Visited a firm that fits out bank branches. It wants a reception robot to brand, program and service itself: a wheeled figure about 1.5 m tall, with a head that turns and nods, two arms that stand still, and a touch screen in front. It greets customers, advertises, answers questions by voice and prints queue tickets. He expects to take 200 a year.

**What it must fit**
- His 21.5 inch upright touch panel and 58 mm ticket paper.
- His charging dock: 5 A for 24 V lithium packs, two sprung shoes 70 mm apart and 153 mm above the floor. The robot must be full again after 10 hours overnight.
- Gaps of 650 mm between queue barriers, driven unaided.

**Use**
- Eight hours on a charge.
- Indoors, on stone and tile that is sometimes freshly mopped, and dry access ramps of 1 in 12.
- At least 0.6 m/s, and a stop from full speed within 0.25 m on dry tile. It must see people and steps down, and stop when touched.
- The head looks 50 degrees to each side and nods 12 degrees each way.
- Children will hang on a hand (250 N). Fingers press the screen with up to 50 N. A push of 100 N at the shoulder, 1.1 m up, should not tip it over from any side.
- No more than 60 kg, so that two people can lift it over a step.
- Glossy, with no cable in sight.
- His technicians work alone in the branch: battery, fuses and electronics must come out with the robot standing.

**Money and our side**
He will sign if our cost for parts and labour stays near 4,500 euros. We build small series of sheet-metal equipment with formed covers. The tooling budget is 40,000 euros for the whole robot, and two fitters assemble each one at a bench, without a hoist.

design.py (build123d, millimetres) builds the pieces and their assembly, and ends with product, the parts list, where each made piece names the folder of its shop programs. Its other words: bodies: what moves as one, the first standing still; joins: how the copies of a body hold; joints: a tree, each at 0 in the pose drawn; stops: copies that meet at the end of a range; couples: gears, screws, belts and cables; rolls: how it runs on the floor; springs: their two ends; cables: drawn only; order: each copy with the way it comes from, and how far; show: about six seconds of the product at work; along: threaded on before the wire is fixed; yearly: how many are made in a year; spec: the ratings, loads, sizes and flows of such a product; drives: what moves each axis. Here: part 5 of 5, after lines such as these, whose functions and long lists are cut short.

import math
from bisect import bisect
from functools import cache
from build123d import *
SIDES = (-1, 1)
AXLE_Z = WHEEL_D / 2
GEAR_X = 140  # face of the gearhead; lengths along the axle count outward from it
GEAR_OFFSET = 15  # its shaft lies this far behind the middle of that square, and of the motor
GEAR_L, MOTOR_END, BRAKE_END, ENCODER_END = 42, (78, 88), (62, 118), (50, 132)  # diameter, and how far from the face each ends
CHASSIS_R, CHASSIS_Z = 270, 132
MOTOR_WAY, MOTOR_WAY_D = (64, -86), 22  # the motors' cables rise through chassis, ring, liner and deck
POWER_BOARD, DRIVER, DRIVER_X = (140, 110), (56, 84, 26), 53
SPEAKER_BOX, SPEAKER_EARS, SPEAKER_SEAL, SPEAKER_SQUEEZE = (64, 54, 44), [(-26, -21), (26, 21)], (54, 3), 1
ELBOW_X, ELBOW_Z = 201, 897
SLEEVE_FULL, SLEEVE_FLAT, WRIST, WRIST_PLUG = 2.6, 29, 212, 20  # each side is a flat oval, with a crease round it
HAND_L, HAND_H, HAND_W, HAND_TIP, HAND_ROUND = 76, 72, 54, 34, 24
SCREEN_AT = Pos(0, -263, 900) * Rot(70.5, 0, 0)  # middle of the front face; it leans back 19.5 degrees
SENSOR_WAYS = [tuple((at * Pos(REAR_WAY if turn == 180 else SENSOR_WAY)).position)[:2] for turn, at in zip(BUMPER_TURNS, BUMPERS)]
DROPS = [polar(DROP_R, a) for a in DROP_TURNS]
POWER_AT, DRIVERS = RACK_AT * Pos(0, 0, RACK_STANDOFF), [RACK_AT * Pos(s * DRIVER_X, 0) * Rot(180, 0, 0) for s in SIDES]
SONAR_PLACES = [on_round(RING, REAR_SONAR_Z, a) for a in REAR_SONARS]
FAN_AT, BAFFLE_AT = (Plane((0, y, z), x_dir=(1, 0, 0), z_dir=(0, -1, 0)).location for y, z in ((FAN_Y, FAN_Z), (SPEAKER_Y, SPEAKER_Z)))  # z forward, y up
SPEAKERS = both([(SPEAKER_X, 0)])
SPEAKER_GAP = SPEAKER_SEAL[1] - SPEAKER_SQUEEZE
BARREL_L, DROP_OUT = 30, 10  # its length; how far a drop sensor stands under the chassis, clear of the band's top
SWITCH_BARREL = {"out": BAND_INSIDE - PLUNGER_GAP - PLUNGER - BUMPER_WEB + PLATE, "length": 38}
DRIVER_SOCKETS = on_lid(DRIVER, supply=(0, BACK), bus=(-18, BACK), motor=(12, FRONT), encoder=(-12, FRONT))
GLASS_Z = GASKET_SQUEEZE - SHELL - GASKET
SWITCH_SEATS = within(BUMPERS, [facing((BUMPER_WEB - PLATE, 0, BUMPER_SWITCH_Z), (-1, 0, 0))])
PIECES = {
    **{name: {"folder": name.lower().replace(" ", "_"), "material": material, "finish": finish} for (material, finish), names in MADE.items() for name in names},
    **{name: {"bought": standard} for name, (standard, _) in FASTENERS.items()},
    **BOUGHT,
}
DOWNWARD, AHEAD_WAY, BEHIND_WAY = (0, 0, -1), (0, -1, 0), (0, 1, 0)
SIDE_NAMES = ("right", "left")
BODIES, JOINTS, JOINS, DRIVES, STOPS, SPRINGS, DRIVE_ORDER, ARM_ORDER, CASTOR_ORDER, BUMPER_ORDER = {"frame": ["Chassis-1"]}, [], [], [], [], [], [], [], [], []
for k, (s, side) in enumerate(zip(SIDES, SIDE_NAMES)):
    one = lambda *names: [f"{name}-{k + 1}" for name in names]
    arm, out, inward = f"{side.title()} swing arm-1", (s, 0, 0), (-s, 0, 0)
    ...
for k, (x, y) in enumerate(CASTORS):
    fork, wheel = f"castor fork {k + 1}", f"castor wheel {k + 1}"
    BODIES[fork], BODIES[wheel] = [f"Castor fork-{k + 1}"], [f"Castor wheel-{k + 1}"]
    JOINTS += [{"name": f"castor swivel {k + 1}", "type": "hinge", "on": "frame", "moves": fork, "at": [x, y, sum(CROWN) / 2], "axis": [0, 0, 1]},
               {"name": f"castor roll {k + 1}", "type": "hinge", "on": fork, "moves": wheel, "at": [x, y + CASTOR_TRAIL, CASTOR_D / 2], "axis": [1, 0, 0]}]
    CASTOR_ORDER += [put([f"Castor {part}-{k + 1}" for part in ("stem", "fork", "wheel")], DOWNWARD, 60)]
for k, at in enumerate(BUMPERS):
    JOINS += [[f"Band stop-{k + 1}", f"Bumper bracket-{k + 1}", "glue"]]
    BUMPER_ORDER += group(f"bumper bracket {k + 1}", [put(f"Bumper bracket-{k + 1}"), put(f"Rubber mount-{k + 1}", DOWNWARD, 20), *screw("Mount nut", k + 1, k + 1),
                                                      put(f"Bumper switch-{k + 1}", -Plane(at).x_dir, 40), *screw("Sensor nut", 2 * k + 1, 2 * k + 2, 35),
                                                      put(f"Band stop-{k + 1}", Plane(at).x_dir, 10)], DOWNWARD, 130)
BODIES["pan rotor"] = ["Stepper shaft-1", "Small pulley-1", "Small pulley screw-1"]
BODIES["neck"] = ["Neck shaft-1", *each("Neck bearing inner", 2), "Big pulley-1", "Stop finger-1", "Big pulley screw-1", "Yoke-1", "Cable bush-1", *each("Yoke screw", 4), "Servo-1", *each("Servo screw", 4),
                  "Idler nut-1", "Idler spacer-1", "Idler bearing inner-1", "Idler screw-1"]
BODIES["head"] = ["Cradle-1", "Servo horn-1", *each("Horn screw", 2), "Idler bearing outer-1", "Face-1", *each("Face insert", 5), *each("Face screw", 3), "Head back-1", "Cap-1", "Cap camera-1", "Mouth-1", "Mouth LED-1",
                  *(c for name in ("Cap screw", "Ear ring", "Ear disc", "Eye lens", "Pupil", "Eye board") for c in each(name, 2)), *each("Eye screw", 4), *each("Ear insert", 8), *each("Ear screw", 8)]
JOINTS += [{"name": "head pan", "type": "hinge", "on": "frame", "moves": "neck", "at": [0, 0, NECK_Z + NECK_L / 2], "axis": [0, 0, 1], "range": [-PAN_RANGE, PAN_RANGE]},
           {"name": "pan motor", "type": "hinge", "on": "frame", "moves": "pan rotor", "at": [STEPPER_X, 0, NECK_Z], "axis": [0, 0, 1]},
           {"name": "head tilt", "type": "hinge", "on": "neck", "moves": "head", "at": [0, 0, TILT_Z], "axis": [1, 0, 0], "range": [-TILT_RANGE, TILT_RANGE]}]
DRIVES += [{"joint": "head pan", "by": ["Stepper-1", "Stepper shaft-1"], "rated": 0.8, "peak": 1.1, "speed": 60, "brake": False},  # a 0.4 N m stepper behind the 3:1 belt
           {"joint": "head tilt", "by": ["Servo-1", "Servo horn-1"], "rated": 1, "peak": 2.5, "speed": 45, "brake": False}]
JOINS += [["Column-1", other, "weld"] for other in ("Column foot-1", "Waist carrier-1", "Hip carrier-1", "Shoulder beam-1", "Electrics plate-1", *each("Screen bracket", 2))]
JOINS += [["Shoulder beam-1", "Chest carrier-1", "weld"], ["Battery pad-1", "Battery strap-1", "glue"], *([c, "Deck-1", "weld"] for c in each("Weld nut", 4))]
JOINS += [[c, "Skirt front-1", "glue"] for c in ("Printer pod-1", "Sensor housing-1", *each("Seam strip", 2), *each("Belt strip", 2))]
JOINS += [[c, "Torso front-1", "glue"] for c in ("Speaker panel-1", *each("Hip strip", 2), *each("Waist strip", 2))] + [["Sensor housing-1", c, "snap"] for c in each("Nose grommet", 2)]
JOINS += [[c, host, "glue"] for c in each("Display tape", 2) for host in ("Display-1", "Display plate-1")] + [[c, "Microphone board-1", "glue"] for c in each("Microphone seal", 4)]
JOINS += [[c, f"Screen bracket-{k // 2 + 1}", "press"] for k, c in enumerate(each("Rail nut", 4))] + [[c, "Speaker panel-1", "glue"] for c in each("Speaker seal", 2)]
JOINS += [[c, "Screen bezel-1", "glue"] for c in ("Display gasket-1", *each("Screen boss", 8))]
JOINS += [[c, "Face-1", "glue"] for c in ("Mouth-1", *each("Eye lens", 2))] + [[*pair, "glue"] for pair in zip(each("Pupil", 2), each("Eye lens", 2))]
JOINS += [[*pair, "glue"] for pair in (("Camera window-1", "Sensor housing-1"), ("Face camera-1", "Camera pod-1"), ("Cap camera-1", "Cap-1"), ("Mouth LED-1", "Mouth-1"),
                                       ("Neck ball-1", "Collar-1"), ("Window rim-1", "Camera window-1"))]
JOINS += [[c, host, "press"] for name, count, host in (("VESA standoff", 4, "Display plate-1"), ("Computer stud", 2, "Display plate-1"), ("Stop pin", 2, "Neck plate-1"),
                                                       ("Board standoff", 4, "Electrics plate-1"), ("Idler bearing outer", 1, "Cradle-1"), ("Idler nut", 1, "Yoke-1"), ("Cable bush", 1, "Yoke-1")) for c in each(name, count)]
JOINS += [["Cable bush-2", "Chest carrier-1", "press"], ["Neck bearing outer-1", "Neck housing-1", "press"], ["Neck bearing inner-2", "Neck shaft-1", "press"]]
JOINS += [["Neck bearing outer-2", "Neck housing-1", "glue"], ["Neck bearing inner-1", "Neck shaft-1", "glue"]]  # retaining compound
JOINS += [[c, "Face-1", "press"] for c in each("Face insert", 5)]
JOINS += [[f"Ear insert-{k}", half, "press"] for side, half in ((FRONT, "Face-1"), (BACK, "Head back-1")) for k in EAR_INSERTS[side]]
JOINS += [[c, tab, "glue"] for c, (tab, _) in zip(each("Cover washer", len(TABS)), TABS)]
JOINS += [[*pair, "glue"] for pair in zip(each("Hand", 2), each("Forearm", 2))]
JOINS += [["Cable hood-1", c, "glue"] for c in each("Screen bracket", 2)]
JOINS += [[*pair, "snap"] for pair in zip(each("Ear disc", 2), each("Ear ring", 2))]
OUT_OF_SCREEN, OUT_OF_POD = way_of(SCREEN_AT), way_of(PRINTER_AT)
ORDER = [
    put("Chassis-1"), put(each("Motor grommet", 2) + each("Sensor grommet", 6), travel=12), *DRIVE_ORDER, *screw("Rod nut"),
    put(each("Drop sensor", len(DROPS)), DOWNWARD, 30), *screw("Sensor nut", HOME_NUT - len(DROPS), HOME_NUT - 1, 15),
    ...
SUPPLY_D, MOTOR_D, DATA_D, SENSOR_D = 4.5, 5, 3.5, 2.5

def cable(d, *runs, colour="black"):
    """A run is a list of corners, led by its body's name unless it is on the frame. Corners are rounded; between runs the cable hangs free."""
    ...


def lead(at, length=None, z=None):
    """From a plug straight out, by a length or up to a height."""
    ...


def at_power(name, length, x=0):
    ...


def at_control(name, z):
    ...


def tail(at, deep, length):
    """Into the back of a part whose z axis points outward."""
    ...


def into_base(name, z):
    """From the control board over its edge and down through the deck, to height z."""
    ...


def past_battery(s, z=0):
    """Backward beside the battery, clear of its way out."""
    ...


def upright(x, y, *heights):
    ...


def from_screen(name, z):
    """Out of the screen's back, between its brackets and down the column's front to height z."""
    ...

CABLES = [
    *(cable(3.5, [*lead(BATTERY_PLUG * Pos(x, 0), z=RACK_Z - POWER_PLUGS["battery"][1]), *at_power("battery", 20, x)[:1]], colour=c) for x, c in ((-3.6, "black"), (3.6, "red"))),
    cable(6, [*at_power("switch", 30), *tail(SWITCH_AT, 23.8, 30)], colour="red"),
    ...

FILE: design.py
for k, (s, side) in enumerate(zip(SIDES, SIDE_NAMES)):
    driver = lambda name, length: lead(DRIVERS[k] * DRIVER_SOCKETS[name], length)[::-1]
    CABLES += [cable(SUPPLY_D, [*at_power(side, 27), (s * 56, 60, 482), (s * DRIVER_X, -30, 482), *driver("supply", 23)], colour="red"),
               cable(3, [*at_control(f"{side} bus", 345 + 60 * k), *[(-80, -48, 425)] * k, *driver("bus", 22 + 20 * k)], colour="grey"),
               cable(3, [*from_screen(f"{side} speaker", 840), *tail(BAFFLE_AT * Pos(SPEAKERS[k]), SPEAKER_GAP + SPEAKER_BOX[2], 22)])]
    brake = [(s * 88, 0, 430), (s * 88, 50, 430), *at_power(f"{side} brake", 17)[::-1]]
    for d, (size, end), way, z, rest in ((MOTOR_D, MOTOR_END, 5, 369, driver("motor", 25)), (DATA_D, ENCODER_END, -5.5, 335, driver("encoder", 18)), (SENSOR_D, BRAKE_END, -0.6, 410, brake)):
        x, y = s * (GEAR_X - end + 9), -GEAR_OFFSET - size / 2
        CABLES += [cable(d, [f"{side} swing arm", (x, y, AXLE_Z), (x, y - 2, AXLE_Z)], [*upright(s * (MOTOR_WAY[0] + way), MOTOR_WAY[1], CHASSIS_Z - 2, z), *rest])]

# Each sensor's cable crosses the base at the height given here, by way of these corners
ACROSS_BASE = {"bumper 1": (154, [(0, -62)]), "bumper 2": (197, [(150, -45)]), "bumper 3": (228, [(150, 48)]), "bumper 4": (228, past_battery(-1)), "bumper 5": (228, [(-150, 48)]), "bumper 6": (188, [(-150, -45)]),
               "drop 1": (170, [(0, -70)]), "drop 2": (174, [(150, 20)]), "drop 3": (166, past_battery(1)), "drop 4": (168, [(-150, 48), (-130, 170)]), "drop 5": (174, [(-150, -30)]), "drop 6": (176, []),
               "sonar 1": (219, [(150, 48), (138, 165)]), "sonar 2": (200, past_battery(-1)), "sonar 3": (216, [(-150, 48), (-138, 165)])}


def across_base(name, ends, rises=True):
    """rises: the cable comes down plumb on the first of its end points."""
    z, bends = ACROSS_BASE[name]
    return cable(SENSOR_D, [*into_base(name, z), *((x, y, z) for x, y, *_ in bends + ends[:rises]), *ends], colour="grey")


CABLES += [across_base(f"bumper {k + 1}", [(*way, 118), *lead(seat * Pos(0, 0, SWITCH_BARREL["length"] - SWITCH_BARREL["out"]), 22)[::-1]]) for k, (way, seat) in enumerate(zip(SENSOR_WAYS, SWITCH_SEATS))]
CABLES += [across_base(f"drop {k + 1}", [(*p, CHASSIS_Z + BARREL_L - DROP_OUT)]) for k, p in enumerate(DROPS)]
CABLES += [across_base(f"sonar {k + 1}", tail(at, 18, 16), False) for k, at in enumerate(SONAR_PLACES)]

product = {
    "name": "Bank lobby reception robot",
    "yearly": 200,
    "pieces": PIECES,
    "bodies": BODIES,
    "joins": JOINS,
    "joints": JOINTS,
    "stops": STOPS,  # the pan's stop pins lie 5 degrees beyond its range, the yoke's ledges and noses 3 beyond the tilt's
    "springs": SPRINGS,
    "couples": [{"follows": "pan motor", "drive": "head pan", "between": ["Small pulley-1", "Big pulley-1"], "belt": "Belt-1"}],
    "drives": DRIVES,
    "rolls": {"along": [0, -1, 0], "wheels": [["right wheel", "Tyre-1"], ["left wheel", "Tyre-2"], *([f"castor roll {k}", f"Castor wheel-{k}"] for k in range(1, 5))]},
    "cables": CABLES,
    "order": ORDER,
    "show": [{"move": {"roll": 450}, "seconds": 1.6}, {"move": {"head pan": -55}, "seconds": 0.9}, {"move": {"head pan": 55}, "seconds": 1.5},
             {"move": {"head pan": -25, "head tilt": 14}, "seconds": 1.1}, {"light": True, "seconds": 0.3}, {"move": {"head tilt": -12}, "seconds": 0.6},
             {"move": {"head pan": 0, "head tilt": 0, "roll": 0}, "seconds": 1.6}],
    "spec": {"size": [None, None, 1500], "grams": 45000,
             "volts": 24, "watts": 58, "run_hours": 8,
             "loads": [{"on": "Display-1", "newtons": 50, "way": list(-OUT_OF_SCREEN), "at": list((SCREEN_AT * Pos(0, 0, GLASS_Z)).position)},
                       {"on": "Hand-2", "newtons": 250, "way": list(DOWNWARD), "at": [ELBOW_X, -WRIST - HAND_L / 2, ELBOW_Z + HAND_H / 2]}]},  # a child hangs on a hand
}
